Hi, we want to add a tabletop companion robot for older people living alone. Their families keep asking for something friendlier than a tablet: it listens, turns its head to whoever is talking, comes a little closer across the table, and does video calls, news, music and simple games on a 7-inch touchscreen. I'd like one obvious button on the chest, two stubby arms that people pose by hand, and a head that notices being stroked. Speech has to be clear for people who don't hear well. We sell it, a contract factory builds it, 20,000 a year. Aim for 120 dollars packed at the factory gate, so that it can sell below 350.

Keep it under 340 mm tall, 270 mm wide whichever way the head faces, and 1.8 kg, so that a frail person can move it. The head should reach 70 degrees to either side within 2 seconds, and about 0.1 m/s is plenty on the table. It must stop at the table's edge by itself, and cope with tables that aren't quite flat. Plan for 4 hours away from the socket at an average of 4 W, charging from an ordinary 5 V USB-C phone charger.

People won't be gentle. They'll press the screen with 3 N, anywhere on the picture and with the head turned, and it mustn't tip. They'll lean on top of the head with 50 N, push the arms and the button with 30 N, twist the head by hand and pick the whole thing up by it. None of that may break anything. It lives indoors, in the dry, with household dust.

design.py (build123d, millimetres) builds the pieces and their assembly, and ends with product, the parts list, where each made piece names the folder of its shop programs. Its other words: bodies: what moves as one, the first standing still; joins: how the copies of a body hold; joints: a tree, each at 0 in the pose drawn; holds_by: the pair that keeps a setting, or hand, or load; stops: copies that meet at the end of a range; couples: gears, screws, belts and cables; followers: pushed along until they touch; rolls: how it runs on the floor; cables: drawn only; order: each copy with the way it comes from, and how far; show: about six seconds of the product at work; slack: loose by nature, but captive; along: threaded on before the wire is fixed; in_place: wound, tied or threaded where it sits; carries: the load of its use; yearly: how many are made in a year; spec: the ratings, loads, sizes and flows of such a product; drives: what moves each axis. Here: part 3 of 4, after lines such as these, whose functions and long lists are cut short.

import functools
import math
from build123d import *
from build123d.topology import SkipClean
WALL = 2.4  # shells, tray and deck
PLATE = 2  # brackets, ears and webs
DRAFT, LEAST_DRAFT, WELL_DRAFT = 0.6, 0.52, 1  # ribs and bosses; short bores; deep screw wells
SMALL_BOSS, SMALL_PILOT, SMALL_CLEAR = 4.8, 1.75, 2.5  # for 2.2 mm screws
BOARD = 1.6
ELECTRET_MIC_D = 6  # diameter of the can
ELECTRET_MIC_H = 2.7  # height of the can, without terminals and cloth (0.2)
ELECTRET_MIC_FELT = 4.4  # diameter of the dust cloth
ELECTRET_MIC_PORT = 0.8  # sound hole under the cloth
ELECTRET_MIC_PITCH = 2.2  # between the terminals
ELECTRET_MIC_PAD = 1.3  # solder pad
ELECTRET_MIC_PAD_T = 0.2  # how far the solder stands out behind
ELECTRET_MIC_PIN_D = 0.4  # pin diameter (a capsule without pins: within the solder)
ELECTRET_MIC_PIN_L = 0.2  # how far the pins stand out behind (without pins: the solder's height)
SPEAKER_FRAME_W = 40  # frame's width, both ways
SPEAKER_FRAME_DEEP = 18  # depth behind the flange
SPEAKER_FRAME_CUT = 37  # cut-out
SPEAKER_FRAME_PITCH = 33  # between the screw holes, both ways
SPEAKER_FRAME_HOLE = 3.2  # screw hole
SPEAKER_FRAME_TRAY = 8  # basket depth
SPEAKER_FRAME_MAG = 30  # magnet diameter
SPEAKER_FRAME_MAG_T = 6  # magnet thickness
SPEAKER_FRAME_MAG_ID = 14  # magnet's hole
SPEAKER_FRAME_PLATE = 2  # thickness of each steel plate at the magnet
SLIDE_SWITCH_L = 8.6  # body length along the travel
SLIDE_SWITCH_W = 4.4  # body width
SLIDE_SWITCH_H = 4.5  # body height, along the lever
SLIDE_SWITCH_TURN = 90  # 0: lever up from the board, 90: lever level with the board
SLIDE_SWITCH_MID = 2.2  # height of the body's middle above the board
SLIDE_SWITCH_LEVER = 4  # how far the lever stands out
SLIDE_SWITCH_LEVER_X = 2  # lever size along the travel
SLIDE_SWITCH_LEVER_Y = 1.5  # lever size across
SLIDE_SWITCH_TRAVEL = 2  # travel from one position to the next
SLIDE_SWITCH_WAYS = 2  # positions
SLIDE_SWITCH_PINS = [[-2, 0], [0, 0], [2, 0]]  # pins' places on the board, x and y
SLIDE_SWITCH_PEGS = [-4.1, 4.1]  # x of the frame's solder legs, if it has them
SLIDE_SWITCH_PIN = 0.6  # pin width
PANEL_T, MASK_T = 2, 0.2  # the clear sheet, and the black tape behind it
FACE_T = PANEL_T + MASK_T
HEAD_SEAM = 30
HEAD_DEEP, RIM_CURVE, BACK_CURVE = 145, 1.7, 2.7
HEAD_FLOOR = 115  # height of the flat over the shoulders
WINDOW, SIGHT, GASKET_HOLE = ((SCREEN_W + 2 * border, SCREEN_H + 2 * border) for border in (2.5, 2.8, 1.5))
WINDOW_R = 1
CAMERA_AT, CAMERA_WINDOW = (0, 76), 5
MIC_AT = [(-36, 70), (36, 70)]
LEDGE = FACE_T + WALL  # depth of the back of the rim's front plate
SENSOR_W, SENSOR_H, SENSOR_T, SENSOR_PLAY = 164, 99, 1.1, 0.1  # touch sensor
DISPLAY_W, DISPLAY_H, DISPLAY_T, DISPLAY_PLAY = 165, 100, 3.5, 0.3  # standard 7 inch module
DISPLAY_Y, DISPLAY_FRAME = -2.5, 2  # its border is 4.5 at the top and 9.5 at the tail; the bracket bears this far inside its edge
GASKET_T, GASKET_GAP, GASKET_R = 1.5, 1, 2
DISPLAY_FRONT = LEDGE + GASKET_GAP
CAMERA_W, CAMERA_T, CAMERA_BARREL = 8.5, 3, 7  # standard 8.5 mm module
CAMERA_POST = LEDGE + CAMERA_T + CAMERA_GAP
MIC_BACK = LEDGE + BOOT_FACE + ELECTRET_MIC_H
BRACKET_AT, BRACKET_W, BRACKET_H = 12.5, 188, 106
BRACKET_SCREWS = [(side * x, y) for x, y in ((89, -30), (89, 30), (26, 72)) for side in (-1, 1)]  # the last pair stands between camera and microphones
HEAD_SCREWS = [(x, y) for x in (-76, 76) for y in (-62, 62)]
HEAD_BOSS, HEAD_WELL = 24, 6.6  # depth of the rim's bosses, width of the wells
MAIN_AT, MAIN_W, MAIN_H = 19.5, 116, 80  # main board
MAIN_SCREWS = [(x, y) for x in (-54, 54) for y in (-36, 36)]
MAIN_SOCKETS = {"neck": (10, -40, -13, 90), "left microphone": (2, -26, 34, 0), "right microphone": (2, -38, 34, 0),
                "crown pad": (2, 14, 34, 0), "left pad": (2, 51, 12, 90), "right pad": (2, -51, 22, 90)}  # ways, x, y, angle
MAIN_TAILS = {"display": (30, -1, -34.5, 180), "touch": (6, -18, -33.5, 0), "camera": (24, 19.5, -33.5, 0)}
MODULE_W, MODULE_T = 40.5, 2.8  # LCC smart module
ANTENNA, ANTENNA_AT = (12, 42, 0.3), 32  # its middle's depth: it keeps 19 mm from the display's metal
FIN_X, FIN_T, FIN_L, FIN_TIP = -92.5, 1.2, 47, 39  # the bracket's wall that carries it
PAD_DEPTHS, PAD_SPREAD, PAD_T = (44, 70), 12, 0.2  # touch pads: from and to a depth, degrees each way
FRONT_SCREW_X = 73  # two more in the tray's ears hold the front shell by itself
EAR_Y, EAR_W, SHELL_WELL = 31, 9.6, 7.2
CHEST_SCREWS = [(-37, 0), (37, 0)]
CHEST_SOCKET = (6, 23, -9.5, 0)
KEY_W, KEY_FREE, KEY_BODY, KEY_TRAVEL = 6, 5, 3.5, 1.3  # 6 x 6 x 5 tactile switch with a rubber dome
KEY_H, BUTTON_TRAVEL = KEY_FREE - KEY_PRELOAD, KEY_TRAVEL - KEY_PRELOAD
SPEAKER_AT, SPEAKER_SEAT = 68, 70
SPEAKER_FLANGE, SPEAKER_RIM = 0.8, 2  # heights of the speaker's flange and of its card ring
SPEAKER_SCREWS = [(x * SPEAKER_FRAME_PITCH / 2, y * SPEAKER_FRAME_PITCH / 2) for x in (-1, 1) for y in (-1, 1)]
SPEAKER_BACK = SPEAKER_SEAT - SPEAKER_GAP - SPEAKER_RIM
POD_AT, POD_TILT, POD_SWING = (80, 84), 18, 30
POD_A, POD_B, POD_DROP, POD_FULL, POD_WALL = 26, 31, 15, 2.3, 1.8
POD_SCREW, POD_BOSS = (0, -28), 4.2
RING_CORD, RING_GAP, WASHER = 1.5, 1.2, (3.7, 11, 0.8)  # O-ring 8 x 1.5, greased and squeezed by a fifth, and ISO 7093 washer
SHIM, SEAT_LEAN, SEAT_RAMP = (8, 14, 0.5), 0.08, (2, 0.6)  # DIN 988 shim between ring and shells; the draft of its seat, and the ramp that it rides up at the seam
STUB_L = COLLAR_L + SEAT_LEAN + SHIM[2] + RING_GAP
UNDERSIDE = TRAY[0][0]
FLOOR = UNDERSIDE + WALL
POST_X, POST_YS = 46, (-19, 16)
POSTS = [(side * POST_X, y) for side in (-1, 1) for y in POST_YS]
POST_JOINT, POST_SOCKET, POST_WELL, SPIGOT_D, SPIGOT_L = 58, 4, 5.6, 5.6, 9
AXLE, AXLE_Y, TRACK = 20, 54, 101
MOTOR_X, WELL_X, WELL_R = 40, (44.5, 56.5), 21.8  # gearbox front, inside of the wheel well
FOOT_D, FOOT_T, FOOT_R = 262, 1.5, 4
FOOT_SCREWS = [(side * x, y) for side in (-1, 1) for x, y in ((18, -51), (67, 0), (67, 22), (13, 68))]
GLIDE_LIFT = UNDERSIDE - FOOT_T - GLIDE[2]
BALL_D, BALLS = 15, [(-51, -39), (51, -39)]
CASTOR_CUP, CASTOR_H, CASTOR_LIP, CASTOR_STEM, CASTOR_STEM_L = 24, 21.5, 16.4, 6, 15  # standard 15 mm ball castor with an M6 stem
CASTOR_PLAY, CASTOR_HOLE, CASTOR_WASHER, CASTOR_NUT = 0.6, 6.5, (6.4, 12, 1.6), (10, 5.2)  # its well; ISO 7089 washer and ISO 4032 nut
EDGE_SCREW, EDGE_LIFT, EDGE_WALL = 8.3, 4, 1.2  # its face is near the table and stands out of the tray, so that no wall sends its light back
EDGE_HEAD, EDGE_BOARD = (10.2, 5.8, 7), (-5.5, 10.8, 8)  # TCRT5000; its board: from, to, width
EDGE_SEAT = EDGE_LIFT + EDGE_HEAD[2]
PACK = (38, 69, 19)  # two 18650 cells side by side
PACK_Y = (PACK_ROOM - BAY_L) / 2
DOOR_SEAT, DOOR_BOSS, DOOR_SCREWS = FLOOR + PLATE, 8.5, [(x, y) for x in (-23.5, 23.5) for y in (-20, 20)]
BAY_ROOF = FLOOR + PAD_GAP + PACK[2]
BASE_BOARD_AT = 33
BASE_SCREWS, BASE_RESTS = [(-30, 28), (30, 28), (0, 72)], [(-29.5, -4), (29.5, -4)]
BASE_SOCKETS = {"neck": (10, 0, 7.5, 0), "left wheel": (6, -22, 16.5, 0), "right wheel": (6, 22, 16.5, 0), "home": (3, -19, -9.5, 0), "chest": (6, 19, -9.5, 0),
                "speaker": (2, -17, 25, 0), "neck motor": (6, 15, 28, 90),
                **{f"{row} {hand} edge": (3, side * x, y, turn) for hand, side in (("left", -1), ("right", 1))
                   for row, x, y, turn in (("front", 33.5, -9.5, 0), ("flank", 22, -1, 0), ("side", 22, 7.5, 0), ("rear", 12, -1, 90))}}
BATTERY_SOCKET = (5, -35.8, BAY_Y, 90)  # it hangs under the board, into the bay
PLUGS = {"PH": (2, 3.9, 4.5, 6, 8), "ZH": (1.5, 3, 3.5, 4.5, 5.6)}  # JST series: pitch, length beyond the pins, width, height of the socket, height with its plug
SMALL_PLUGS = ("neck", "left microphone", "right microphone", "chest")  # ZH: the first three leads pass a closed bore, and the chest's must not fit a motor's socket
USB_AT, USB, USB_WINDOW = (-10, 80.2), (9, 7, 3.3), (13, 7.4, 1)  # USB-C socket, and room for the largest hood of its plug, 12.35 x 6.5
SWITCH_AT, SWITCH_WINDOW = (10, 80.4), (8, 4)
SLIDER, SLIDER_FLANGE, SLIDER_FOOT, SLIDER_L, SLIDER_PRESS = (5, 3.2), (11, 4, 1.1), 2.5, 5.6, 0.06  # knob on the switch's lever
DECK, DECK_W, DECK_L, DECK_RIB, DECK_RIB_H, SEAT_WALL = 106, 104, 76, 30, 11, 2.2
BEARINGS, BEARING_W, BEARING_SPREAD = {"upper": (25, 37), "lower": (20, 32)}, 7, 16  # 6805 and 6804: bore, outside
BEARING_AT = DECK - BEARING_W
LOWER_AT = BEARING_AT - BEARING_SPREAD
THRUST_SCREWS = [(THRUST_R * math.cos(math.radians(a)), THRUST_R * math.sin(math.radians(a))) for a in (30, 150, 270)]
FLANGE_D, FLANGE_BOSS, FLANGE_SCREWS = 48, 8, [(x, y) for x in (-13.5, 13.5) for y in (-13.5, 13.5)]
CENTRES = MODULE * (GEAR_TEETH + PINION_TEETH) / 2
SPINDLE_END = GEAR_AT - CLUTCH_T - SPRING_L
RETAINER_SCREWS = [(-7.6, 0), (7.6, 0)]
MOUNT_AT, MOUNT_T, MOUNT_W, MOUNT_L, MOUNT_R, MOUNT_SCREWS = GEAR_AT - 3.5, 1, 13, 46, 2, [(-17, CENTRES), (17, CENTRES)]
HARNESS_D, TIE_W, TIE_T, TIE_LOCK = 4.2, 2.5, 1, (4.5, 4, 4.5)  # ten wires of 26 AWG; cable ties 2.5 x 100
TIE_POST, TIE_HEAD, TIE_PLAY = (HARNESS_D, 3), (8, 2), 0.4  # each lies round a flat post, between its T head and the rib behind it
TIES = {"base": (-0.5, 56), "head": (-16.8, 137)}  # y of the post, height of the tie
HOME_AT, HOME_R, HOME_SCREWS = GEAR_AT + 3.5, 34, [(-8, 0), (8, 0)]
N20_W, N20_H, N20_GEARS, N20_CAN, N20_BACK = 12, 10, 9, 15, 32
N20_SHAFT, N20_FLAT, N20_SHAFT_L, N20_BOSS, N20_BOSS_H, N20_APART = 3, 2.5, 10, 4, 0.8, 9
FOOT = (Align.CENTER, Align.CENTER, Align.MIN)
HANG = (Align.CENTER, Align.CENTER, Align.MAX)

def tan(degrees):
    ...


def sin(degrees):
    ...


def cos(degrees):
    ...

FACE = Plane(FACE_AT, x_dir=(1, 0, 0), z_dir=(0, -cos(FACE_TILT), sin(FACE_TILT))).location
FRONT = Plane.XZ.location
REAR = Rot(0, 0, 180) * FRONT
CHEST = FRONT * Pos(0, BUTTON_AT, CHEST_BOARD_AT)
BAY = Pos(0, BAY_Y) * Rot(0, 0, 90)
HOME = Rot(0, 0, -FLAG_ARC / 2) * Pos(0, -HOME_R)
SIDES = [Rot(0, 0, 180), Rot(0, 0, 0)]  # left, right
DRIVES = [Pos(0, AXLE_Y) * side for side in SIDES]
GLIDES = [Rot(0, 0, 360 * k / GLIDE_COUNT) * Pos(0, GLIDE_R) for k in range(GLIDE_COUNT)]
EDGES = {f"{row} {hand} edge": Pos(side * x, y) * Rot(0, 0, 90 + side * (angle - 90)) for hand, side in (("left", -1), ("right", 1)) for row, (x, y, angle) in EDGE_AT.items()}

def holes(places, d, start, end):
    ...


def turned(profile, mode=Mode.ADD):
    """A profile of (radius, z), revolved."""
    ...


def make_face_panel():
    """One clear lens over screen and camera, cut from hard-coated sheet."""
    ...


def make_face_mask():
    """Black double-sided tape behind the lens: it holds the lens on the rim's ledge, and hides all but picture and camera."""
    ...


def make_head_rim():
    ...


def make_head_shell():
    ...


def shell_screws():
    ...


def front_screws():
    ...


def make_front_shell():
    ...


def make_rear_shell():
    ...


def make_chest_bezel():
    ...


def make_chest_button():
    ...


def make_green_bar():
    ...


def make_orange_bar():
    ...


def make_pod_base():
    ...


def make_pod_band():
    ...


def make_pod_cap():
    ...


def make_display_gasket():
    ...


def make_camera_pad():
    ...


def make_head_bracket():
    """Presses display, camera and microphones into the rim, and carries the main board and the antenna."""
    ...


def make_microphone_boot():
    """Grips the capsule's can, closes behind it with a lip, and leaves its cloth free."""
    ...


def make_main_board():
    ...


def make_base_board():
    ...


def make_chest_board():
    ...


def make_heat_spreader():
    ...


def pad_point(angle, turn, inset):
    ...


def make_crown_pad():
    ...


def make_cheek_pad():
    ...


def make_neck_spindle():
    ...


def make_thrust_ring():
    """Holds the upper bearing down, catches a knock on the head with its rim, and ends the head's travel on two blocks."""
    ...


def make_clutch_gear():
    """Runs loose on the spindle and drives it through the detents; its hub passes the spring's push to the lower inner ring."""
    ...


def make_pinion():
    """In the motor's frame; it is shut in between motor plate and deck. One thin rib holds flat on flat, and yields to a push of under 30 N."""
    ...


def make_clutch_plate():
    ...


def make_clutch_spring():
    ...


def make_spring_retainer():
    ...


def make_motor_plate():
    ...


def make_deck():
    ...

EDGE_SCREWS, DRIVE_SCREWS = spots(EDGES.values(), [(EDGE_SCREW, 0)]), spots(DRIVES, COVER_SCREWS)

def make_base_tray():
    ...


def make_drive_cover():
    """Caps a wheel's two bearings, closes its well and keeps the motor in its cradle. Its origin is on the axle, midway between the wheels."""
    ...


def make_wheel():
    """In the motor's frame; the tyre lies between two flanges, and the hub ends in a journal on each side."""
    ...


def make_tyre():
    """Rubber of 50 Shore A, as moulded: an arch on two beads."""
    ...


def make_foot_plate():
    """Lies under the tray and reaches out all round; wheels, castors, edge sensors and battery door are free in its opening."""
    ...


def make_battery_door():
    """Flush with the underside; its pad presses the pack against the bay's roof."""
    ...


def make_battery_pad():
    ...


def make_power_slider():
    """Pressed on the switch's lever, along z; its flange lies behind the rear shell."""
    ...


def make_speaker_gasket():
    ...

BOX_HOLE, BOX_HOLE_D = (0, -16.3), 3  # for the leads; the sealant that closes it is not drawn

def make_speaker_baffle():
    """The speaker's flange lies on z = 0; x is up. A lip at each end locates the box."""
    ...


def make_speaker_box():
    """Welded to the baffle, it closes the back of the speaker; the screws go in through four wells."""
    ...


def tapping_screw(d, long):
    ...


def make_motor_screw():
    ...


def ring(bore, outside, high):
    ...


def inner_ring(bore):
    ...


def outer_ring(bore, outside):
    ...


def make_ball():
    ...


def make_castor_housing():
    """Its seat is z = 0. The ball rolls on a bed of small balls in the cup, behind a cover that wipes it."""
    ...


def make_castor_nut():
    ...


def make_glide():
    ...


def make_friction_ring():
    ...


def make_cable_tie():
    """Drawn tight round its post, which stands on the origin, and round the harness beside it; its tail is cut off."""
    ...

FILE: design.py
def make_gear_motor():
    end = -N20_GEARS - N20_CAN
    with BuildPart() as motor:
        Box(N20_W, N20_H, 1.5, align=HANG)  # front plate
        with Locations((0, 0, 1 - N20_GEARS)):
            Box(N20_W, N20_H, 1, align=HANG)
        with Locations((N20_W / 2 - 1.1, 1.1 - N20_H / 2, -0.5), (1.1 - N20_W / 2, N20_H / 2 - 1.1, -0.5)):
            Cylinder(1, N20_GEARS - 1, align=HANG)  # posts between the plates
        with Locations((-1.8, -1.8, 0.8 - N20_GEARS)):
            Cylinder(2.9, 3.2, align=FOOT)  # a middle gear
        Cylinder(N20_BOSS / 2, N20_BOSS_H, align=FOOT)
        Cylinder(N20_SHAFT / 2 + 0.03, 4, mode=Mode.SUBTRACT)
        with GridLocations(N20_APART, 0, 2, 1):
            Cylinder(0.8, 4, mode=Mode.SUBTRACT)
        with BuildSketch(Plane.XY.offset(-N20_GEARS)):
            Circle(N20_W / 2)
            Rectangle(N20_W + 1, N20_H, mode=Mode.INTERSECT)
        extrude(amount=-N20_CAN)
        with Locations((0, 0, end)):
            Cylinder(2.5, 1, align=HANG)  # rear bearing
        with Locations((-4, 0, end), (4, 0, end)):
            Box(0.4, 1.8, 3, align=HANG)  # terminals
        with Locations((0, 0, end - 2)):
            Box(N20_W, N20_H, 1, align=HANG)  # encoder board
            Cylinder(0.5, 4, align=HANG)
        with Locations((0, 0, -N20_BACK)):
            Cylinder(3.8, 3, align=FOOT)  # encoder magnet
    return motor.part


def make_gear_motor_shaft():
    with BuildPart() as shaft:
        with Locations((0, 0, -4.5)):
            Cylinder(N20_SHAFT / 2, N20_SHAFT_L + 4.5, align=FOOT)
            Cylinder(3.6, 2.8, align=FOOT)  # the last gear
        with Locations((0, N20_FLAT - N20_SHAFT / 2, N20_BOSS_H + 0.2)):
            Box(N20_SHAFT, N20_SHAFT, N20_SHAFT_L, align=(Align.CENTER, Align.MIN, Align.MIN), mode=Mode.SUBTRACT)
    return shaft.part


def slab(w, h, t):
    with BuildPart() as part:
        Box(w, h, t, align=HANG)
    return part.part


def make_touch_glass():
    """With the clear adhesive that it comes with, which lies in the mask's window."""
    with BuildPart() as glass:
        with Locations((0, DISPLAY_Y)):
            Box(SENSOR_W, SENSOR_H, SENSOR_T, align=HANG)
        with BuildSketch():
            RectangleRounded(*(size - 2 * SENSOR_PLAY for size in WINDOW), WINDOW_R)
        extrude(amount=MASK_T)
    return glass.part


def make_camera():
    with BuildPart() as camera:
        Box(CAMERA_W, CAMERA_W, CAMERA_T, align=HANG)
        turned([(0, 0), (CAMERA_BARREL / 2, 0), (CAMERA_BARREL / 2, WALL - 0.2), (1.4, WALL - 0.2), (1, WALL - 0.7), (0, WALL - 0.6)])
    return camera.part


def make_electret_mic_can():
    with BuildPart() as can:
        Cylinder(ELECTRET_MIC_D / 2, ELECTRET_MIC_H, align=(Align.CENTER, Align.CENTER, Align.MIN))
        fillet(can.edges().group_by(Axis.Z)[-1], 0.25)
        fillet(can.edges().group_by(Axis.Z)[0], 0.15)  # the edge is rolled over the board
        Cylinder(ELECTRET_MIC_D / 2 - 0.6, 0.2, align=(Align.CENTER, Align.CENTER, Align.MIN), mode=Mode.SUBTRACT)
        with Locations((0, 0, 0.2)):
            Cylinder(ELECTRET_MIC_D / 2 - 0.2, ELECTRET_MIC_H - 0.4, align=(Align.CENTER, Align.CENTER, Align.MIN), mode=Mode.SUBTRACT)
        with Locations((0, 0, ELECTRET_MIC_H)):
            Cylinder(ELECTRET_MIC_PORT / 2, 1, mode=Mode.SUBTRACT)
    return can.part


def make_electret_mic_cloth():
    with BuildPart() as cloth:
        with Locations((0, 0, ELECTRET_MIC_H)):
            Cylinder(ELECTRET_MIC_FELT / 2, 0.2, align=(Align.CENTER, Align.CENTER, Align.MIN))
    return cloth.part


def make_electret_mic_board():
    with BuildPart() as board:
        with Locations((0, 0, 0.2)):
            Cylinder(ELECTRET_MIC_D / 2 - 0.2, 0.4, align=(Align.CENTER, Align.CENTER, Align.MIN))
    return board.part

def make_electret_mic_terminals():
    with BuildPart() as terminals:
        with Locations((-ELECTRET_MIC_PITCH / 2, 0, 0.2), (ELECTRET_MIC_PITCH / 2, 0, 0.2)):
            Cylinder(ELECTRET_MIC_PAD / 2, ELECTRET_MIC_PAD_T + 0.2, align=(Align.CENTER, Align.CENTER, Align.MAX))
            Cylinder(ELECTRET_MIC_PIN_D / 2, ELECTRET_MIC_PIN_L + 0.2, align=(Align.CENTER, Align.CENTER, Align.MAX))
        with Locations((ELECTRET_MIC_PITCH / 2, 0, 0.2)):  # the track that joins ground to the can
            Box(ELECTRET_MIC_D / 2 - 0.6 - ELECTRET_MIC_PITCH / 2, ELECTRET_MIC_PAD / 2, 0.05, align=(Align.MIN, Align.CENTER, Align.MAX))
    return terminals.part


def make_android_module():
    with BuildPart() as module:
        Box(MODULE_W, MODULE_W, 1, align=FOOT)
        Box(MODULE_W - 2, MODULE_W - 2, MODULE_T, align=FOOT)  # shield
    return module.part


def connector(ways, series="PH"):
    """JST PH or ZH: the upright socket and its keyed plug as one piece, without their pins"""
    pitch, ends, wide, socket, high = PLUGS[series]
    long = pitch * (ways - 1) + ends
    with BuildPart() as pair:
        Box(long, wide, socket, align=FOOT)
        Box(long - 0.2, wide - 0.4, high, align=FOOT)
        with Locations((0, -wide / 2, 2)):
            Box(long - ends + 0.5, 0.8, socket - 2, align=FOOT, mode=Mode.SUBTRACT)  # keyway
    return pair.part


def series_of(lead):
    return "ZH" if lead in SMALL_PLUGS else "PH"


def connector_name(ways, series):
    return f"{'Small connector' if series == 'ZH' else 'Connector'} {ways} way"


def make_usb_socket():
    with BuildPart() as socket:
        with BuildSketch(Plane.XZ.offset(-USB[1] / 2)):
            with Locations((0, USB[2] / 2)):
                RectangleRounded(USB[0], USB[2], 1.3)
        extrude(amount=USB[1])
        with BuildSketch(Plane.XZ.offset(-USB[1] / 2)):
            with Locations((0, USB[2] / 2)):
                RectangleRounded(8.34, 2.56, 1.1)
                Rectangle(6.7, 0.7, mode=Mode.SUBTRACT)  # tongue
        extrude(amount=6.2, mode=Mode.SUBTRACT)
    return socket.part


def make_slide_switch_body():
    run = SLIDE_SWITCH_TRAVEL * (SLIDE_SWITCH_WAYS - 1)
    with BuildPart() as body:
        with Locations(Location((0, 0, SLIDE_SWITCH_MID), (SLIDE_SWITCH_TURN, 0, 0))):
            Box(SLIDE_SWITCH_L - 0.4, SLIDE_SWITCH_W - 0.4, SLIDE_SWITCH_H)  # base
            with Locations((0, 0, 0.4)):
                Box(SLIDE_SWITCH_L, SLIDE_SWITCH_W, SLIDE_SWITCH_H - 0.8)  # steel frame folded round it
            with Locations((0, 0, SLIDE_SWITCH_H / 2)):
                Box(SLIDE_SWITCH_LEVER_X + run + 0.2, SLIDE_SWITCH_LEVER_Y + 0.2, 2, mode=Mode.SUBTRACT)
        with Locations(*[(x, y, -1.2) for x, y in SLIDE_SWITCH_PINS]):
            Box(SLIDE_SWITCH_PIN, 0.4, 4)
        for x in SLIDE_SWITCH_PEGS:
            with Locations((x, 0, -1)):
                Box(0.3, 1.1, 4)
    return body.part


def make_slide_switch_lever():
    with BuildPart() as lever:  # drawn at the -x end of its travel
        with Locations(Location((-SLIDE_SWITCH_TRAVEL * (SLIDE_SWITCH_WAYS - 1) / 2, 0, SLIDE_SWITCH_MID), (SLIDE_SWITCH_TURN, 0, 0))):
            with Locations((0, 0, SLIDE_SWITCH_H / 2 - 0.95)):
                Box(SLIDE_SWITCH_LEVER_X, SLIDE_SWITCH_LEVER_Y, SLIDE_SWITCH_LEVER + 0.95, align=(Align.CENTER, Align.CENTER, Align.MIN))
    return lever.part


def make_key_body():
    with BuildPart() as body:
        Box(KEY_W, KEY_W, KEY_BODY, align=FOOT)
        with GridLocations(KEY_W, 0, 2, 1):
            Box(1.4, 1.4, 0.3, align=FOOT)  # legs
        holes([(0, 0)], 3.7, KEY_BODY - 0.8 - BUTTON_TRAVEL, KEY_BODY)
    return body.part


def make_key_plunger():
    with BuildPart() as plunger:
        with Locations((0, 0, KEY_H)):
            Cylinder(1.75, KEY_H - KEY_BODY + 0.8, align=HANG)
    return plunger.part


def make_edge_sensor():
    """A reflective sensor that looks down from a small board; the board's underside is z = 0."""
    with BuildPart() as sensor:
        with Locations((sum(EDGE_BOARD[:2]) / 2, 0)):
            Box(EDGE_BOARD[1] - EDGE_BOARD[0], EDGE_BOARD[2], BOARD, align=FOOT)
        Box(*EDGE_HEAD, align=HANG)
        with Locations((0, 0, BOARD)):
            add(connector(3))
        holes([(EDGE_SCREW, 0)], SMALL_CLEAR, 0, BOARD)
    return sensor.part


def make_home_sensor():
    """A slotted light barrier that hangs by its ears from z = 0, its slot toward +y."""
    with BuildPart() as sensor:
        with BuildSketch():
            SlotCenterToCenter(2 * HOME_SCREWS[1][0], 5.5)
        extrude(amount=-BOARD)
        with Locations((0, 1.5)):
            Box(6, 12, 11, align=HANG)
        with Locations((0, 6.5, -3)):
            Box(6, 12, 5, align=HANG, mode=Mode.SUBTRACT)
        holes(HOME_SCREWS, SMALL_CLEAR, 0, -BOARD)
    return sensor.part


def make_battery():
    with BuildPart() as pack:
        with BuildSketch(Plane.XZ):
            with Locations((0, PACK[2] / 2)):
                SlotOverall(PACK[0], PACK[2])
        extrude(amount=PACK[1] / 2, both=True)
    return pack.part


def make_speaker_frame_frame():
    a, b = SPEAKER_FRAME_CUT / 2 - 1.5, min(SPEAKER_FRAME_MAG / 2 + 3, SPEAKER_FRAME_CUT / 2 - 2)
    with BuildPart() as frame:
        with BuildSketch(Plane.XZ):  # 0.8 mm sheet, pressed to a bowl
            with BuildLine():
                Polyline((0, -SPEAKER_FRAME_TRAY), (b, -SPEAKER_FRAME_TRAY), (a + 0.9, 0), (a + 0.9, 0.8), (a, 0.8), (b - 0.9, -SPEAKER_FRAME_TRAY + 0.8), (0, -SPEAKER_FRAME_TRAY + 0.8), close=True)
            make_face()
        revolve(axis=Axis.Z)
        with PolarLocations((a + b) / 2, 4):
            with Locations((0, 0, -SPEAKER_FRAME_TRAY * 0.48)):
                Box(12, SPEAKER_FRAME_CUT * 0.42, SPEAKER_FRAME_TRAY * 0.5, mode=Mode.SUBTRACT)  # windows behind the cone
        with BuildSketch():
            with BuildSketch(mode=Mode.PRIVATE) as rounds:
                Circle(SPEAKER_FRAME_W / 2)
                with GridLocations(SPEAKER_FRAME_PITCH, SPEAKER_FRAME_PITCH, 2, 2):
                    Circle(SPEAKER_FRAME_HOLE)
            make_hull(rounds.sketch.edges())
            Circle(a, mode=Mode.SUBTRACT)
            with GridLocations(SPEAKER_FRAME_PITCH, SPEAKER_FRAME_PITCH, 2, 2):
                Circle(SPEAKER_FRAME_HOLE / 2, mode=Mode.SUBTRACT)
        extrude(amount=0.8)
        with Locations((0, 0, -SPEAKER_FRAME_TRAY), (0, 0, -SPEAKER_FRAME_TRAY - SPEAKER_FRAME_PLATE - SPEAKER_FRAME_MAG_T)):
            Cylinder(SPEAKER_FRAME_MAG / 2 - 1, SPEAKER_FRAME_PLATE, align=(Align.CENTER, Align.CENTER, Align.MAX))
        with Locations((0, 0, -SPEAKER_FRAME_TRAY)):
            Cylinder(SPEAKER_FRAME_MAG_ID / 2 - 2, SPEAKER_FRAME_DEEP - SPEAKER_FRAME_TRAY, align=(Align.CENTER, Align.CENTER, Align.MAX))  # the pole
    return frame.part


def make_speaker_frame_magnet():
    with BuildPart() as magnet:
        with Locations((0, 0, -SPEAKER_FRAME_TRAY - SPEAKER_FRAME_PLATE)):
            Cylinder(SPEAKER_FRAME_MAG / 2, SPEAKER_FRAME_MAG_T, align=(Align.CENTER, Align.CENTER, Align.MAX))
            Cylinder(SPEAKER_FRAME_MAG_ID / 2, SPEAKER_FRAME_MAG_T, align=(Align.CENTER, Align.CENTER, Align.MAX), mode=Mode.SUBTRACT)
        chamfer(magnet.edges().filter_by(GeomType.CIRCLE), 0.5)
    return magnet.part


def make_speaker_frame_cone():
    a, c, low, roll = SPEAKER_FRAME_CUT / 2 - 1.5, SPEAKER_FRAME_MAG_ID / 2 - 1.4, -SPEAKER_FRAME_TRAY + 2.5, 0.08 * SPEAKER_FRAME_W
    with BuildPart() as cone:
        with BuildSketch(Plane.XZ):  # edge, half-round roll, cone and dust cap: one curve drawn twice, 0.4 mm apart
            with BuildLine():
                for z in (0.8, 1.2):
                    Line((a + 1.5, z), (a - 0.5, z))
                    ThreePointArc((a - 0.5, z), (a - 0.5 - roll / 2, z + 0.35 * roll), (a - 0.5 - roll, z))
                    Line((a - 0.5 - roll, z), (c, low + z))
                    ThreePointArc((c, low + z), (c / 2, low + z + 0.26 * c), (0, low + z + 0.35 * c))
                Line((a + 1.5, 0.8), (a + 1.5, 1.2))
                Line((0, low + 0.35 * c + 0.8), (0, low + 0.35 * c + 1.2))
            make_face()
        revolve(axis=Axis.Z)
        with BuildSketch(Plane.XY.offset(0.8)):  # the card ring that holds the edge down
            Circle(SPEAKER_FRAME_W / 2 - 0.5)
            Circle(a + 0.5, mode=Mode.SUBTRACT)
            with GridLocations(SPEAKER_FRAME_PITCH, SPEAKER_FRAME_PITCH, 2, 2):
                Circle(SPEAKER_FRAME_HOLE, mode=Mode.SUBTRACT)
        extrude(amount=1.2)
    return cone.part


def make_speaker_frame_terminals():
    inner = SPEAKER_FRAME_MAG / 2 - 0.9
    long = min(SPEAKER_FRAME_CUT / 2 - 0.8, SPEAKER_FRAME_MAG / 2 + 8) - inner  # so that the tags pass the cut-out
    with BuildPart() as terminals:
        with Locations((0, -inner, -SPEAKER_FRAME_TRAY)):
            Box(10, 2.8, 1, align=(Align.CENTER, Align.MAX, Align.MAX))  # fibre board under the bowl's floor
        with Locations((-3, -inner, -SPEAKER_FRAME_TRAY - 1), (3, -inner, -SPEAKER_FRAME_TRAY - 1)):
            Box(2.4, long, 0.5, align=(Align.CENTER, Align.MAX, Align.MAX))
    return terminals.part


# Where things stand

FLIP = Rot(180, 0, 0)
MAIN = FACE * Pos(0, 0, -MAIN_AT) * Rot(0, 180, 0)
BASE = Pos(0, 0, BASE_BOARD_AT)
SPEAKER = REAR * Pos(0, SPEAKER_AT, SPEAKER_BACK) * Rot(0, 0, 90)
SWITCH = BASE * Pos(*SWITCH_AT, BOARD) * Rot(0, 0, 180)
SLIDER_AT = SWITCH * Pos(-SLIDE_SWITCH_TRAVEL / 2, -SLIDER_FOOT, SLIDE_SWITCH_MID) * Rot(90, 0, 0)
MICS = [FACE * Pos(x, y, -MIC_BACK) for x, y in MIC_AT]
NECK_MOTOR = Pos(0, CENTRES, MOUNT_AT)
WHEEL_MOTORS = [drive * Plane((MOTOR_X, 0, AXLE), x_dir=(0, 1, 0), z_dir=(1, 0, 0)).location for drive in DRIVES]
AERIAL = FACE * Pos(FIN_X + FIN_T / 2, 0, -FIN_TIP) * Rot(0, DRAFT - 90, 0) * Pos(FIN_TIP - ANTENNA_AT, 0)
PODS = [side * Plane((POD_AT[0], 0, POD_AT[1]), x_dir=(0, 1, 0), z_dir=(cos(POD_TILT), 0, sin(POD_TILT))).location for side in SIDES]
SOCKETS = {(board, name): ((ways, series_of(name)), frame * Pos(x, y, BOARD) * Rot(0, 0, turn))
           for board, frame, sockets in (("base", BASE, BASE_SOCKETS), ("main", MAIN, MAIN_SOCKETS)) for name, (ways, x, y, turn) in sockets.items()}
SOCKETS["base", "battery"] = ((BATTERY_SOCKET[0], "PH"), BASE * Pos(*BATTERY_SOCKET[1:3]) * Rot(0, 0, BATTERY_SOCKET[3]) * FLIP)
SOCKETS["chest", "chest"] = ((CHEST_SOCKET[0], series_of("chest")), CHEST * Pos(*CHEST_SOCKET[1:3], -BOARD) * FLIP)
KINDS = sorted({kind for kind, _ in SOCKETS.values()})


def screwed(frame, places, z, way=Rot(0, 0, 0)):
    return [frame * Pos(x, y, z) * way for x, y in places]


WORLD = Pos(0, 0, 0)
SCREWS = {  # what they hold: size, places
    "bracket": ("Screw", screwed(FACE, BRACKET_SCREWS, -BRACKET_AT - PLATE, FLIP)),
    "main board": ("Screw", screwed(MAIN, MAIN_SCREWS, BOARD)),
    "spindle": ("Screw", screwed(WORLD, FLANGE_SCREWS, HEAD_FLOOR, FLIP)),
    "thrust ring": ("Screw", screwed(WORLD, THRUST_SCREWS, DECK + PLATE)),
    "motor plate": ("Screw", screwed(WORLD, MOUNT_SCREWS, MOUNT_AT, FLIP)),
    "covers": ("Screw", screwed(WORLD, DRIVE_SCREWS, AXLE + PLATE)),
    "door": ("Screw", screwed(BAY, DOOR_SCREWS, FLOOR, FLIP)),
    "foot": ("Screw", screwed(WORLD, FOOT_SCREWS, UNDERSIDE - FOOT_T, FLIP)),
    "base board": ("Screw", screwed(BASE, BASE_SCREWS, BOARD)),
    "front shell": ("Screw", screwed(REAR, front_screws(), -EAR_Y)),
    "left pod": ("Screw", screwed(PODS[0], [POD_SCREW], POD_BOSS - POD_WALL, FLIP)),
    "right pod": ("Screw", screwed(PODS[1], [POD_SCREW], POD_BOSS - POD_WALL, FLIP)),
    "head": ("Long screw", screwed(FACE, HEAD_SCREWS, -HEAD_BOSS - PLATE, FLIP)),
    "deck": ("Long screw", screwed(WORLD, POSTS, POST_JOINT - PLATE, FLIP)),
    "chest": ("Long screw", screwed(CHEST, CHEST_SCREWS, -BOARD, FLIP)),
    "speaker": ("Long screw", screwed(SPEAKER, SPEAKER_SCREWS, -2 * PLATE, FLIP)),
    "shells": ("Long screw", screwed(REAR, shell_screws(), PLATE - EAR_Y)),
    "retainer": ("Small screw", screwed(WORLD, RETAINER_SCREWS, SPINDLE_END - PLATE, FLIP)),
    "home sensor": ("Small screw", screwed(HOME, HOME_SCREWS, HOME_AT - BOARD, FLIP)),
    "edge sensors": ("Small screw", screwed(WORLD, EDGE_SCREWS, EDGE_SEAT + BOARD)),
}


def screw_places(size):
    return [place for kind, places in SCREWS.values() if kind == size for place in places]


def screws(*jobs):
    """The names of the screws that do those jobs."""
    counts, names = {}, []
    for job, (kind, places) in SCREWS.items():
        first = counts.get(kind, 0)
        counts[kind] = first + len(places)
        names += [f"{kind}-{first + k + 1}" for k in range(len(places)) if job in jobs]
    return names


def socket_places(*kind):
    return [place for k, place in SOCKETS.values() if k == kind]


def connectors(board):
    """The names of the connectors on that board."""
    kinds = [kind for kind, _ in SOCKETS.values()]
    return [f"{connector_name(*kind)}-{kinds[:i + 1].count(kind)}" for i, ((on, _), kind) in enumerate(zip(SOCKETS, kinds)) if on == board]


if __name__ == "__main__":
    boot, cheek_pad = make_microphone_boot(), make_cheek_pad()
    can, cloth, mic_board, mic_pads = make_electret_mic_can(), make_electret_mic_cloth(), make_electret_mic_board(), make_electret_mic_terminals()
    motor, shaft, wheel, tyre, cover = make_gear_motor(), make_gear_motor_shaft(), make_wheel(), make_tyre(), make_drive_cover()
    ball, castor, castor_washer, castor_nut = make_ball(), make_castor_housing(), ring(*CASTOR_WASHER), make_castor_nut()
    glide, edge_sensor, tie = make_glide(), make_edge_sensor(), make_cable_tie()
    pod_base, pod_band, pod_cap, friction_ring, shim, washer = make_pod_base(), make_pod_band(), make_pod_cap(), make_friction_ring(), ring(*SHIM), ring(*WASHER)
    screw, long_screw, small_screw, pivot_screw, motor_screw = tapping_screw(2.6, 8), tapping_screw(2.6, 10), tapping_screw(2.2, 6.5), tapping_screw(2.6, 16), make_motor_screw()
    pairs = {kind: connector(*kind) for kind in KINDS}
    assembly = Compound(children=[
        WORLD * make_base_tray(),  # Base tray-1
        *[Pos(x, y, CASTOR_H) * ball for x, y in BALLS],  # Support ball
        *[Pos(x, y, CASTOR_H) * castor for x, y in BALLS],  # Castor housing
        *[Pos(x, y, CASTOR_H + WALL) * castor_washer for x, y in BALLS],  # Castor washer
        *[Pos(x, y, CASTOR_H + WALL + CASTOR_WASHER[2]) * castor_nut for x, y in BALLS],  # Castor nut
        Pos(0, 0, UNDERSIDE - FOOT_T) * make_foot_plate(),  # Foot plate-1
        *[place * Pos(0, 0, GLIDE_LIFT) * glide for place in GLIDES],  # Glide
        *[place * Pos(0, 0, EDGE_SEAT) * edge_sensor for place in EDGES.values()],  # Edge sensor
        *[place * motor for place in WHEEL_MOTORS],  # Wheel motor
        *[place * shaft for place in WHEEL_MOTORS],  # Wheel motor shaft
        *[place * wheel for place in WHEEL_MOTORS],  # Wheel
        *[place * tyre for place in WHEEL_MOTORS],  # Tyre
        *[drive * Pos(0, 0, AXLE) * cover for drive in DRIVES],  # Drive cover
        BAY * Pos(0, PACK_Y, BAY_ROOF - PACK[2]) * make_battery(),  # Battery-1
        BAY * Pos(0, PACK_Y, FLOOR) * make_battery_pad(),  # Battery pad-1
        BAY * make_battery_door(),  # Battery door-1
        BASE * make_base_board(),  # Base board-1
        BASE * Pos(*USB_AT, BOARD) * make_usb_socket(),  # USB socket-1
        SWITCH * make_slide_switch_body(),  # Power switch-1
        SWITCH * make_slide_switch_lever(),  # Power switch lever-1
        SLIDER_AT * make_power_slider(),  # Power slider-1
        *[Pos(0, y, z) * tie for y, z in TIES.values()],  # Cable tie
        WORLD * make_deck(),  # Deck-1
        Pos(0, 0, BEARING_AT) * outer_ring(*BEARINGS["upper"]),  # Bearing outer ring-1
        Pos(0, 0, BEARING_AT) * inner_ring(BEARINGS["upper"][0]),  # Bearing inner ring-1
        Pos(0, 0, LOWER_AT) * outer_ring(*BEARINGS["lower"]),  # Lower bearing outer ring-1
        Pos(0, 0, LOWER_AT) * inner_ring(BEARINGS["lower"][0]),  # Lower bearing inner ring-1
        WORLD * make_thrust_ring(),  # Thrust ring-1
        WORLD * make_neck_spindle(),  # Neck spindle-1
        WORLD * make_clutch_gear(),  # Clutch gear-1
        WORLD * make_clutch_plate(),  # Clutch plate-1
        Pos(0, 0, SPINDLE_END) * make_clutch_spring(),  # Clutch spring-1
        WORLD * make_spring_retainer(),  # Spring retainer-1
        NECK_MOTOR * make_motor_plate(),  # Motor plate-1
        NECK_MOTOR * motor,  # Neck motor-1
        NECK_MOTOR * shaft,  # Neck motor shaft-1
        NECK_MOTOR * make_pinion(),  # Pinion-1
        *[NECK_MOTOR * Pos(side * N20_APART / 2, 0, MOUNT_T) * motor_screw for side in (-1, 1)],  # Motor screw
        HOME * Pos(0, 0, HOME_AT) * make_home_sensor(),  # Home sensor-1
        FRONT * make_front_shell(),  # Front shell-1
        CHEST * make_chest_bezel(),  # Chest bezel-1
        CHEST * make_chest_button(),  # Chest button-1
        CHEST * make_green_bar(),  # Green bar-1
        CHEST * make_orange_bar(),  # Orange bar-1
        CHEST * Pos(0, 0, -BOARD) * make_chest_board(),  # Chest board-1
        CHEST * make_key_body(),  # Key switch-1
        CHEST * make_key_plunger(),  # Key plunger-1
        REAR * make_rear_shell(),  # Rear shell-1
        SPEAKER * Pos(0, 0, SPEAKER_RIM) * make_speaker_gasket(),  # Speaker gasket-1
        SPEAKER * make_speaker_frame_frame(),  # Speaker frame-1
        SPEAKER * make_speaker_frame_magnet(),  # Speaker magnet-1
        SPEAKER * make_speaker_frame_cone(),  # Speaker cone-1
        SPEAKER * make_speaker_frame_terminals(),  # Speaker terminals-1
        SPEAKER * make_speaker_baffle(),  # Speaker baffle-1
        SPEAKER * make_speaker_box(),  # Speaker box-1
        *[place * pod_base for place in PODS],  # Pod base
        *[place * pod_band for place in PODS],  # Pod band
        *[place * pod_cap for place in PODS],  # Pod cap
        *[place * Pos(0, 0, RING_GAP - STUB_L) * shim for place in PODS],  # Pod shim
        *[place * Pos(0, 0, RING_GAP / 2 - STUB_L) * friction_ring for place in PODS],  # Friction ring
        *[place * Pos(0, 0, -STUB_L - WASHER[2]) * washer for place in PODS],  # Pod washer
        *[place * Pos(0, 0, -STUB_L - WASHER[2]) * FLIP * pivot_screw for place in PODS],  # Pivot screw
        FACE * make_head_rim(),  # Head rim-1
        FACE * make_face_panel(),  # Face panel-1
        FACE * Pos(0, 0, -PANEL_T) * make_face_mask(),  # Face mask-1
        FACE * Pos(0, 0, -FACE_T) * make_touch_glass(),  # Touch glass-1
        FACE * Pos(0, 0, -LEDGE - GASKET_T) * make_display_gasket(),  # Display gasket-1
        FACE * Pos(0, DISPLAY_Y, -DISPLAY_FRONT) * slab(DISPLAY_W, DISPLAY_H, DISPLAY_T),  # Display-1
        FACE * Pos(*CAMERA_AT, -LEDGE) * make_camera(),  # Camera-1
        FACE * Pos(*CAMERA_AT, -CAMERA_POST) * make_camera_pad(),  # Camera pad-1
        *[FACE * Pos(x, y, -LEDGE) * boot for x, y in MIC_AT],  # Microphone boot
        *[place * can for place in MICS],  # Microphone can
        *[place * cloth for place in MICS],  # Microphone cloth
        *[place * mic_board for place in MICS],  # Microphone board
        *[place * mic_pads for place in MICS],  # Microphone terminals
        FACE * make_head_bracket(),  # Head bracket-1
        AERIAL * slab(*ANTENNA),  # Antenna-1
        MAIN * make_main_board(),  # Main board-1
        MAIN * Pos(0, 0, BOARD) * make_android_module(),  # Android module-1
        MAIN * Pos(0, 0, BOARD + MODULE_T) * make_heat_spreader(),  # Heat spreader-1
        FACE * make_head_shell(),  # Head shell-1
        FACE * make_crown_pad(),  # Crown pad-1
        *[FACE * side * cheek_pad for side in SIDES],  # Cheek pad
        *[place * pairs[2, "PH"] for place in socket_places(2, "PH")],  # Connector 2 way
        *[place * pairs[3, "PH"] for place in socket_places(3, "PH")],  # Connector 3 way
        *[place * pairs[5, "PH"] for place in socket_places(5, "PH")],  # Connector 5 way
        *[place * pairs[6, "PH"] for place in socket_places(6, "PH")],  # Connector 6 way
        *[place * pairs[2, "ZH"] for place in socket_places(2, "ZH")],  # Small connector 2 way
        *[place * pairs[6, "ZH"] for place in socket_places(6, "ZH")],  # Small connector 6 way
        *[place * pairs[10, "ZH"] for place in socket_places(10, "ZH")],  # Small connector 10 way
        *[place * screw for place in screw_places("Screw")],  # Screw
        *[place * long_screw for place in screw_places("Long screw")],  # Long screw
        *[place * small_screw for place in screw_places("Small screw")],  # Small screw
    ])


def at(frame, x=0, y=0, z=0):
    return [round(v, 3) for v in (frame * Pos(x, y, z)).position]


def way(frame, sign=1):
    return [round(sign * v, 6) for v in Plane(frame).z_dir]


def plug(board, name, rise=0, along=0):
    (_, series), place = SOCKETS[board, name]
    return at(place, along, 0, PLUGS[series][-1] + rise)


def cable(d, finish, corners, body="frame", head_from=None):
    """A lead along straight runs between corners, bent to 3.3 diameters or more; above head_from it turns with the head."""
    corners = [Vector(*p) for p in corners]
    runs = [(q - p).normalized() for p, q in zip(corners, corners[1:])]
    stations = [(corners[0], runs[0])]
    for corner, before, after in zip(corners[1:], runs, runs[1:]):
        back = max(3.3 * d, 1.2) * tan(before.get_angle(after) / 2)
        stations += [(corner - before * back, before), (corner + after * back, after)]
    stations.append((corners[-1], runs[-1]))
    return {"d": d, "finish": finish, "through": [["head" if head_from and p.Z > head_from else body, [round(v, 2) for v in p], [round(v, 3) for v in run]] for p, run in stations]}


def base_lead(name, d, finish, corners, along=0):
    """By those corners, across at the last one's height, and down into its socket on the base board."""
    end = plug("base", name, along=along)
    return cable(d, finish, [*corners, (*end[:2], corners[-1][2]), end])


def edge_lead(name, place):
    """Leads from behind go round the wheel and the rear post, and keep under the speaker; those at the sides leave the way to the front shell's screws free."""
    x, y, z = at(place, z=EDGE_SEAT + BOARD + PLUGS["PH"][-1])
    row, end, under = name.split()[0], plug("base", name), BASE_BOARD_AT + 6
    beside, within = (math.copysign(reach, x) for reach in (WELL_X[1] + 4, FRONT_SCREW_X - 8))
    aside = [(x, y, z + 3), (within, y, z + 10), (within, y, LEADS_AT), (within, end[1], LEADS_AT)]
    over = {"front": [(x, y, LEADS_AT)], "flank": aside, "side": aside, "rear": [(x, y, under), (beside, y, under), (beside, end[1] + 4, under + 6), (end[0] * 3, end[1] + 4, LEADS_AT + 3)]}
    return base_lead(name, 1.7, "yellow plastic", [(x, y, z), *over[row]])


def wheel_lead(name, side, along, d, finish):
    """Forward from the encoder, out under the base board and up beside it, in front of the speaker."""
    x, y, z, beside = side * (MOTOR_X - ENCODER_AT), AXLE_Y - N20_W / 2, AXLE + 2.8 - along / 3, side * (WELL_X[0] - 6)
    lane = y - 13.5 - along / 2
    return base_lead(name, d, finish, [(x, y, z), (x, lane, z), (beside, lane, BASE_BOARD_AT - 4), (beside, lane, LEADS_AT)], side * along)


def neck_harness():
    """Tied beside a post at each end, it twists in the spindle's bore between them. Its loop in the head lets the face come 100 mm away."""
    (low_y, low), (high_y, high) = ((y + (TIE_POST[1] + HARNESS_D) / 2, z) for y, z in TIES.values())
    corners = [plug("base", "neck"), plug("base", "neck", 4), (0, low_y, low - 3.8), (0, low_y, low + 6), (0, 0, low + 14),
               (0, 0, high - 27), (0, high_y, high - 6), (0, high_y, high + 22), (0, 65, high + 22), plug("main", "neck", 85), plug("main", "neck")]
    return cable(HARNESS_D, "black plastic", corners, head_from=BEARING_AT)


def neck_motor_lead(along, d, finish):
    start, end = at(NECK_MOTOR, N20_W / 2, 0.7 * along, 0.4 - ENCODER_AT), plug("base", "neck motor", along=along)
    return cable(d, finish, [start, (*end[:2], start[2]), end])


def chest_lead(along, d, finish):
    start, end = ([plug(board, "chest", rise, along) for rise in rises] for board, rises in (("chest", (0, 16)), ("base", (21, 0))))
    return cable(d, finish, [*start, at(CHEST, CHEST_SOCKET[1] + along, -28, -24), *end])


def speaker_lead(side, finish):
    """Its loop beside the left posts lets it be plugged with the rear shell 130 mm away."""
    tag, hole, apart = (3 * side, BOX_HOLE[1]), (0.7 * side, BOX_HOLE[1]), 0.7 * side
    inside = [at(SPEAKER, *tag, -9.5), at(SPEAKER, *tag, -15), at(SPEAKER, *hole, -22)]
    (x, _, z), flank, back = inside[-1], apart - POST_X - 20, plug("base", "speaker")[1]
    loop = [(x, back + 6, z), (flank, back + 6, z), (flank, -15, z), (flank, -15, z - 10), (flank, back, z - 10)]
    return base_lead("speaker", 1.2, finish, inside + loop, side)


def head_lead(name, corners, depth):
    """By those corners, across at that depth, and into its socket on the main board."""
    _, x, y, _ = MAIN_SOCKETS[name]
    return cable(1.4, "grey plastic", [*(at(FACE, *p) for p in (*corners, (-x, y, -depth))), plug("main", name)], "head")

def pad_lead(name, pad, turn):
    """Its loop in the back of the head lets it be plugged with the face 100 mm away."""
    return head_lead(name, [tuple(pad), (pad.X - 15 * cos(turn), pad.Y - 15 * sin(turn), pad.Z), (0.65 * pad.X, 0.6 * pad.Y, -LOOP_AT)], LOOP_AT)


def tail(name, corners):
    """A flat tail that goes round the main board's edge into its socket; where that faces inward, over it and back."""
    _, x, y, turn = MAIN_TAILS[name]
    ends = [(-12.5, 4), (8.5, 4), (8.5, 1), (4, 1)] if turn else [(-12.5, 1), (-3, 1)]
    return cable(0.2, "#c8862a plastic", [at(FACE, *p) for p in corners] + [at(MAIN, x, y + reach, BOARD + rise) for reach, rise in ends], "head")


def put(copies, direction=None, travel=None):
    return {"put": [copies] if isinstance(copies, str) else copies, **({"from": direction, "travel": travel} if direction else {})}


def both(name):
    return [f"{name}-1", f"{name}-2"]


def made(name, material, finish, **more):
    return {name: {"folder": name.lower().replace(" ", "_"), "material": material, "finish": finish, **more}}


def bought(name, what, material, finish, grams, **more):
    return {name: {"bought": what, "material": material, "finish": finish, "grams": grams, **more}}


def pod_steps(k):
    inward_ = way(PODS[k - 1], -1)
    return [put(f"Pod cap-{k}"), put(f"Pod band-{k}", inward_, 20), put(f"Pod base-{k}", inward_, 20), put(screws(("left pod", "right pod")[k - 1]), inward_, 20),
            put(f"Pod shim-{k}", inward_, 10), put(f"Friction ring-{k}", inward_, 10), put(f"Pod washer-{k}", inward_, 10), put(f"Pivot screw-{k}", inward_, 25)]


def drive_steps(k):
    out = way(WHEEL_MOTORS[k - 1])
    return [put([f"Wheel motor-{k}", f"Wheel motor shaft-{k}"]), put(f"Wheel-{k}", out, 15), put(f"Tyre-{k}", out, 15)]


def pod_copies(k):
    return [f"{name}-{k}" for name in ("Pod base", "Pod band", "Pod cap", "Pod shim", "Friction ring", "Pod washer", "Pivot screw")] + screws(("left pod", "right pod")[k - 1])


WHITE, GREY, NATURAL = "#f6f6f4 plastic", "#8d8d8b plastic", "#e9e6da plastic"
UP, DOWN, AHEAD, BEHIND, OUT, BACK = [0, 0, 1], [0, 0, -1], [0, -1, 0], [0, 1, 0], way(FACE), way(FACE, -1)
WHEEL_UNIT, NECK_UNIT = "micro metal gear motor N20, 6 V, 60 rpm, encoder", "micro metal gear motor N20, 6 V, 30 rpm, encoder"
KEY_UNIT, SWITCH_UNIT = "tactile switch 6 x 6 x 5 with rubber dome, 1.3 mm travel, surface mount, 3.5 N", "slide switch SPDT, 8.6 x 4.4, 2 mm travel, lever 4, right angle"
MIC_UNIT, SPEAKER_UNIT = "electret microphone capsule 6 x 2.7, solder pads, -42 dB", "full-range loudspeaker 40 x 40 x 18, 4 ohm, 3 W"
CASTOR_UNIT = "ball castor with stem 15, M6 x 15, nylon ball, 10 kg"
CASTOR_THREADS = [{"male": True, "d": CASTOR_STEM, "pitch": 1, "from": [0, 0, 0], "to": [0, 0, CASTOR_STEM_L]}]
MICROPHONES = [[f"Microphone {part}-{k}" for part in ("can", "cloth", "board", "terminals")] for k in (1, 2)]
LOUDSPEAKER = [f"Speaker {part}-1" for part in ("frame", "magnet", "cone", "terminals")]
MOTOR_THREADS = [{"male": False, "d": 1.6, "pitch": 0.35, "from": [side * N20_APART / 2, 0, 0], "to": [side * N20_APART / 2, 0, -1.5]} for side in (-1, 1)]
ENCODER_AT = N20_GEARS + N20_CAN + 2.5
BATTERY_CORES = [(-4, "red plastic"), (-2, "black plastic"), (0, "yellow plastic"), (2, "black plastic"), (4, "red plastic")]  # the middle one is the thermistor's
MOTOR_CORES = [(-5, 1.2, "red plastic"), (0, 2, "grey plastic"), (5, 1.2, "black plastic")]  # the middle one holds the encoder's four wires
CHEST_CORES = [(-3.75, 1, "red plastic"), (-2.25, 1, "black plastic"), (1.5, 2, "white plastic")]  # the last one holds the four wires of key, lamps and eye
PLUG_AMPS, PLUG_GRAMS = {"PH": 2, "ZH": 1}, {"PH": 0.15, "ZH": 0.07}  # a pin
LEADS_AT, LOOP_AT = 51, 122  # height of the leads over the base board; depth of the loops in the head
PAD_MIDDLE = math.degrees(math.atan2(sum(PAD_DEPTHS) / 2 - HEAD_SEAM, HEAD_DEEP - HEAD_SEAM))
CROWN, CHEEK = (pad_point(PAD_MIDDLE, turn, WALL + 0.06 + PAD_T) for turn in (90, 0))

product = {
    "name": "Tabletop companion robot",
    "yearly": 20000,
    "pieces": {
        **made("Face panel", "acrylic", "clear"), **made("Face mask", "PET", "#121214 plastic"), **made("Head rim", "ABS", WHITE), **made("Head shell", "ABS", WHITE),
        **made("Head bracket", "ABS", "black plastic"), **made("Display gasket", "foam", "black foam"), **made("Camera pad", "foam", "black foam"), **made("Microphone boot", "silicone", "black rubber"),
        **made("Main board", "FR4", "green"), **made("Heat spreader", "aluminium 5052-H32", "aluminium"),
        **made("Neck spindle", "PA6-GF30", "black plastic"), **made("Thrust ring", "acetal (POM)", NATURAL), **made("Clutch gear", "acetal (POM)", NATURAL),
        **made("Pinion", "PA6", "#d8d2b4 plastic"), **made("Clutch plate", "PA6", "black plastic"), **made("Clutch spring", "spring steel", "steel"),
        **made("Spring retainer", "acetal (POM)", NATURAL), **made("Motor plate", "galvanised steel DX51D", "zinc steel"), **made("Deck", "ABS", WHITE),
        **made("Front shell", "ABS", WHITE), **made("Rear shell", "ABS", WHITE), **made("Chest bezel", "ABS", GREY), **made("Chest button", "ABS", WHITE),
        **made("Green bar", "PC", "#7cc94a plastic"), **made("Orange bar", "PC", "#f0a84c plastic"), **made("Chest board", "FR4", "green"),
        **made("Speaker baffle", "ABS", "black plastic"), **made("Speaker box", "ABS", "black plastic"), **made("Speaker gasket", "foam", "black foam"),
        **made("Pod base", "ABS", GREY), **made("Pod band", "ABS", GREY), **made("Pod cap", "ABS", WHITE),
        **made("Base tray", "ABS", "#9a9a9a plastic"), **made("Drive cover", "ABS", "black plastic"), **made("Wheel", "acetal (POM)", NATURAL), **made("Tyre", "rubber NR", "black rubber"),
        **made("Foot plate", "aluminium 5052-H32", "aluminium"), **made("Battery door", "ABS", "#9a9a9a plastic"), **made("Battery pad", "foam", "black foam"), **made("Base board", "FR4", "green"),
        **made("Power slider", "acetal (POM)", GREY), **bought("Cable tie", "cable tie 2.5 x 100, nylon", "PA6", NATURAL, 0.12, flexible=True),
        **bought("Touch glass", "7 inch capacitive touch glass 164 x 99 x 1.1 with clear adhesive, for a cover to 2.5 mm, controller on its tail, 3.3 V, I2C at 1.8 V", "glass", "#4166c8 glass", 46),
        **bought("Display", "7 inch IPS display module 1024 x 600, EK79007 type with the usual 30 way MIPI tail, 165 x 100 x 3.5, bias 9.6 V, 18 V and -6 V from its host, backlight 9.6 V 140 mA", "glass", "dark grey", 115),
        **bought("Camera", "camera module 5 MP, 8.5 x 8.5, MIPI, 2.8 V", "plastic", "#3a3f46 plastic", 0.5),
        **bought("Microphone can", MIC_UNIT, "aluminium", "aluminium", 0.16), **bought("Microphone cloth", MIC_UNIT, "polyester cloth", "black", 0.001),
        **bought("Microphone board", MIC_UNIT, "glass epoxy board", "green", 0.084), **bought("Microphone terminals", MIC_UNIT, "tinned copper", "tin", 0.004),
        **bought("Antenna", "adhesive flex antenna 2.4 GHz, 42 x 12, with U.FL lead", "polyimide", "black", 0.8),
        **bought("Crown pad", "adhesive copper foil touch pad 50 x 25 with lead", "copper", "copper", 0.8, flexible=True),
        **bought("Cheek pad", "adhesive copper foil touch pad 40 x 25 with lead", "copper", "copper", 0.7, flexible=True),
        **bought("Android module", "Telit SE150A4 smart module: quad core, 2 GB, 16 GB, Wi-Fi, Bluetooth, 3.8 V 2 W", "nickel silver", "nickel", 10),
        "Bearing outer ring": {"bought": "BEARING 6805"}, "Bearing inner ring": {"bought": "BEARING 6805"},
        "Lower bearing outer ring": {"bought": "BEARING 6804"}, "Lower bearing inner ring": {"bought": "BEARING 6804"},
        **bought("Neck motor", NECK_UNIT, "steel", "zinc steel", 10.5, threads=MOTOR_THREADS), **bought("Neck motor shaft", NECK_UNIT, "steel", "steel", 1.5),
        **bought("Wheel motor", WHEEL_UNIT, "steel", "zinc steel", 10.5), **bought("Wheel motor shaft", WHEEL_UNIT, "steel", "steel", 1.5),
        **bought("Home sensor", "slotted photo interrupter, 5 mm gap, 3.3 V, with lead", "plastic", "black plastic", 1.2),
        **bought("Edge sensor", "infrared reflective sensor module TCRT5000, 3.3 V, with 3 way plug: emitter by its resistor, ground, open collector", "FR4", "black plastic", 1.5),
        **bought("Battery", "lithium-ion pack 1S2P 18650, 3.7 V 5200 mAh, with protection board and thermistor", "steel", "#2f6fc0 plastic", 98),
        **bought("Speaker frame", SPEAKER_UNIT, "zinc steel", "zinc steel", 27), **bought("Speaker magnet", SPEAKER_UNIT, "hard ferrite", "black ferrite", 16),
        **bought("Speaker cone", SPEAKER_UNIT, "paper", "black paper", 0.8, flexible=True), **bought("Speaker terminals", SPEAKER_UNIT, "tinned brass on fibre board", "tin", 0.38),
        **bought("USB socket", "USB-C socket, 6 pin, 5 V 3 A", "stainless steel", "nickel", 0.7),
        **bought("Power switch", SWITCH_UNIT, "zinc steel", "zinc steel", 0.37), **bought("Power switch lever", SWITCH_UNIT, "pom", "black plastic", 0.04),
        **bought("Key switch", KEY_UNIT, "pa6", "black plastic", 0.25), **bought("Key plunger", KEY_UNIT, "pom", "grey plastic", 0.03),
        **bought("Pod washer", "large or penny washer ISO7093 M3.5, 11 x 0.8, zinc steel", "mild steel", "zinc steel", 0.53),
        **bought("Pod shim", "shim ring 8 x 14 x 0.5, steel, DIN 988", "steel", "steel", 0.41),
        **{name: entry for ways, series in KINDS for name, entry in
           bought(connector_name(ways, series), f"JST {series} connector, {ways} way, {PLUG_AMPS[series]} A a pin: socket with keyed plug", "PA6", NATURAL, PLUG_GRAMS[series] * ways).items()},
        **bought("Castor housing", CASTOR_UNIT, "zinc steel", "zinc steel", 38.4, threads=CASTOR_THREADS), **bought("Support ball", CASTOR_UNIT, "pa6", "black plastic", 2),
        "Castor washer": {"bought": "ISO7089 M6"}, "Castor nut": {"bought": "ISO4032 M6"},  # tightened to 1 N m while a rubber pad holds the cup
        **bought("Glide", "self-adhesive felt glide 10 x 4 x 1", "felt", "black felt", 0.02), "Friction ring": {"bought": "ORING 8x1.5"},
        "Motor screw": {"bought": "ISO7045 M1.6x2.5"},  # with thread lock; a longer one would reach the gears
        "Screw": {"bought": "TAPPING 2.6x8"}, "Long screw": {"bought": "TAPPING 2.6x10"}, "Pivot screw": {"bought": "TAPPING 2.6x16"}, "Small screw": {"bought": "TAPPING 2.2x6.5"},
    },
    "bodies": {
        "frame": ["Base tray-1"],
        "head": ["Head rim-1", "Head shell-1", "Face panel-1", "Face mask-1", "Touch glass-1", "Display gasket-1", "Display-1", "Camera-1", "Camera pad-1", *both("Microphone boot"), *MICROPHONES[0], *MICROPHONES[1],
                 "Head bracket-1", "Antenna-1", "Main board-1", "Android module-1", "Heat spreader-1", "Crown pad-1", *both("Cheek pad"), *connectors("main"),
                 "Neck spindle-1", "Cable tie-2", "Bearing inner ring-1", "Lower bearing inner ring-1", "Clutch spring-1", "Spring retainer-1",
                 "Clutch gear-1", "Clutch plate-1",
                 *screws("bracket", "main board", "spindle", "head", "retainer")],
        "pinion": ["Neck motor shaft-1", "Pinion-1"],
        "left wheel": ["Wheel motor shaft-1", "Wheel-1", "Tyre-1"], "right wheel": ["Wheel motor shaft-2", "Wheel-2", "Tyre-2"],
        "left pod": pod_copies(1), "right pod": pod_copies(2),
        "left ball": ["Support ball-1"], "right ball": ["Support ball-2"],
        "button": ["Chest button-1"], "key": ["Key plunger-1"], "switch lever": ["Power switch lever-1", "Power slider-1"],
    },
    "joins": [
        ["Face mask-1", "Face panel-1", "glue"], ["Face mask-1", "Head rim-1", "glue"], ["Camera pad-1", "Head bracket-1", "glue"],
        ["Touch glass-1", "Face panel-1", "glue"],  # by the clear adhesive, over the whole window
        ["Display gasket-1", "Head rim-1", "glue"], ["Antenna-1", "Head bracket-1", "glue"], ["Android module-1", "Main board-1", "solder"],
        ["Heat spreader-1", "Android module-1", "glue"],  # by a tape that conducts heat and current, so that the module's shield grounds it
        *[[pad, "Head shell-1", "glue"] for pad in ("Crown pad-1", *both("Cheek pad"))],
        *[[f"Microphone can-{k}", f"Microphone boot-{k}", "press"] for k in (1, 2)], *[[boot, "Head rim-1", "press"] for boot in both("Microphone boot")],
        *[[name, f"{board.capitalize()} board-1", "solder"] for board in ("base", "main", "chest") for name in connectors(board)],
        ["USB socket-1", "Base board-1", "solder"], ["Power switch-1", "Base board-1", "solder"], ["Key switch-1", "Chest board-1", "solder"],
        *[[f"{bearing} {race} ring-1", seat, "press"] for bearing in ("Bearing", "Lower bearing") for race, seat in (("inner", "Neck spindle-1"), ("outer", "Deck-1"))],
        *[[f"Glide-{k}", "Foot plate-1", "glue"] for k in range(1, len(GLIDES) + 1)], ["Battery pad-1", "Battery door-1", "glue"], ["Power slider-1", "Power switch lever-1", "press"],
        ["Cable tie-1", "Base tray-1", "tie"], ["Cable tie-2", "Neck spindle-1", "tie"],
        ["Speaker gasket-1", "Rear shell-1", "glue"], ["Speaker frame-1", "Speaker baffle-1", "glue"],
        ["Speaker box-1", "Speaker baffle-1", "weld"],  # by ultrasound; the ridge that melts is not drawn
    ],
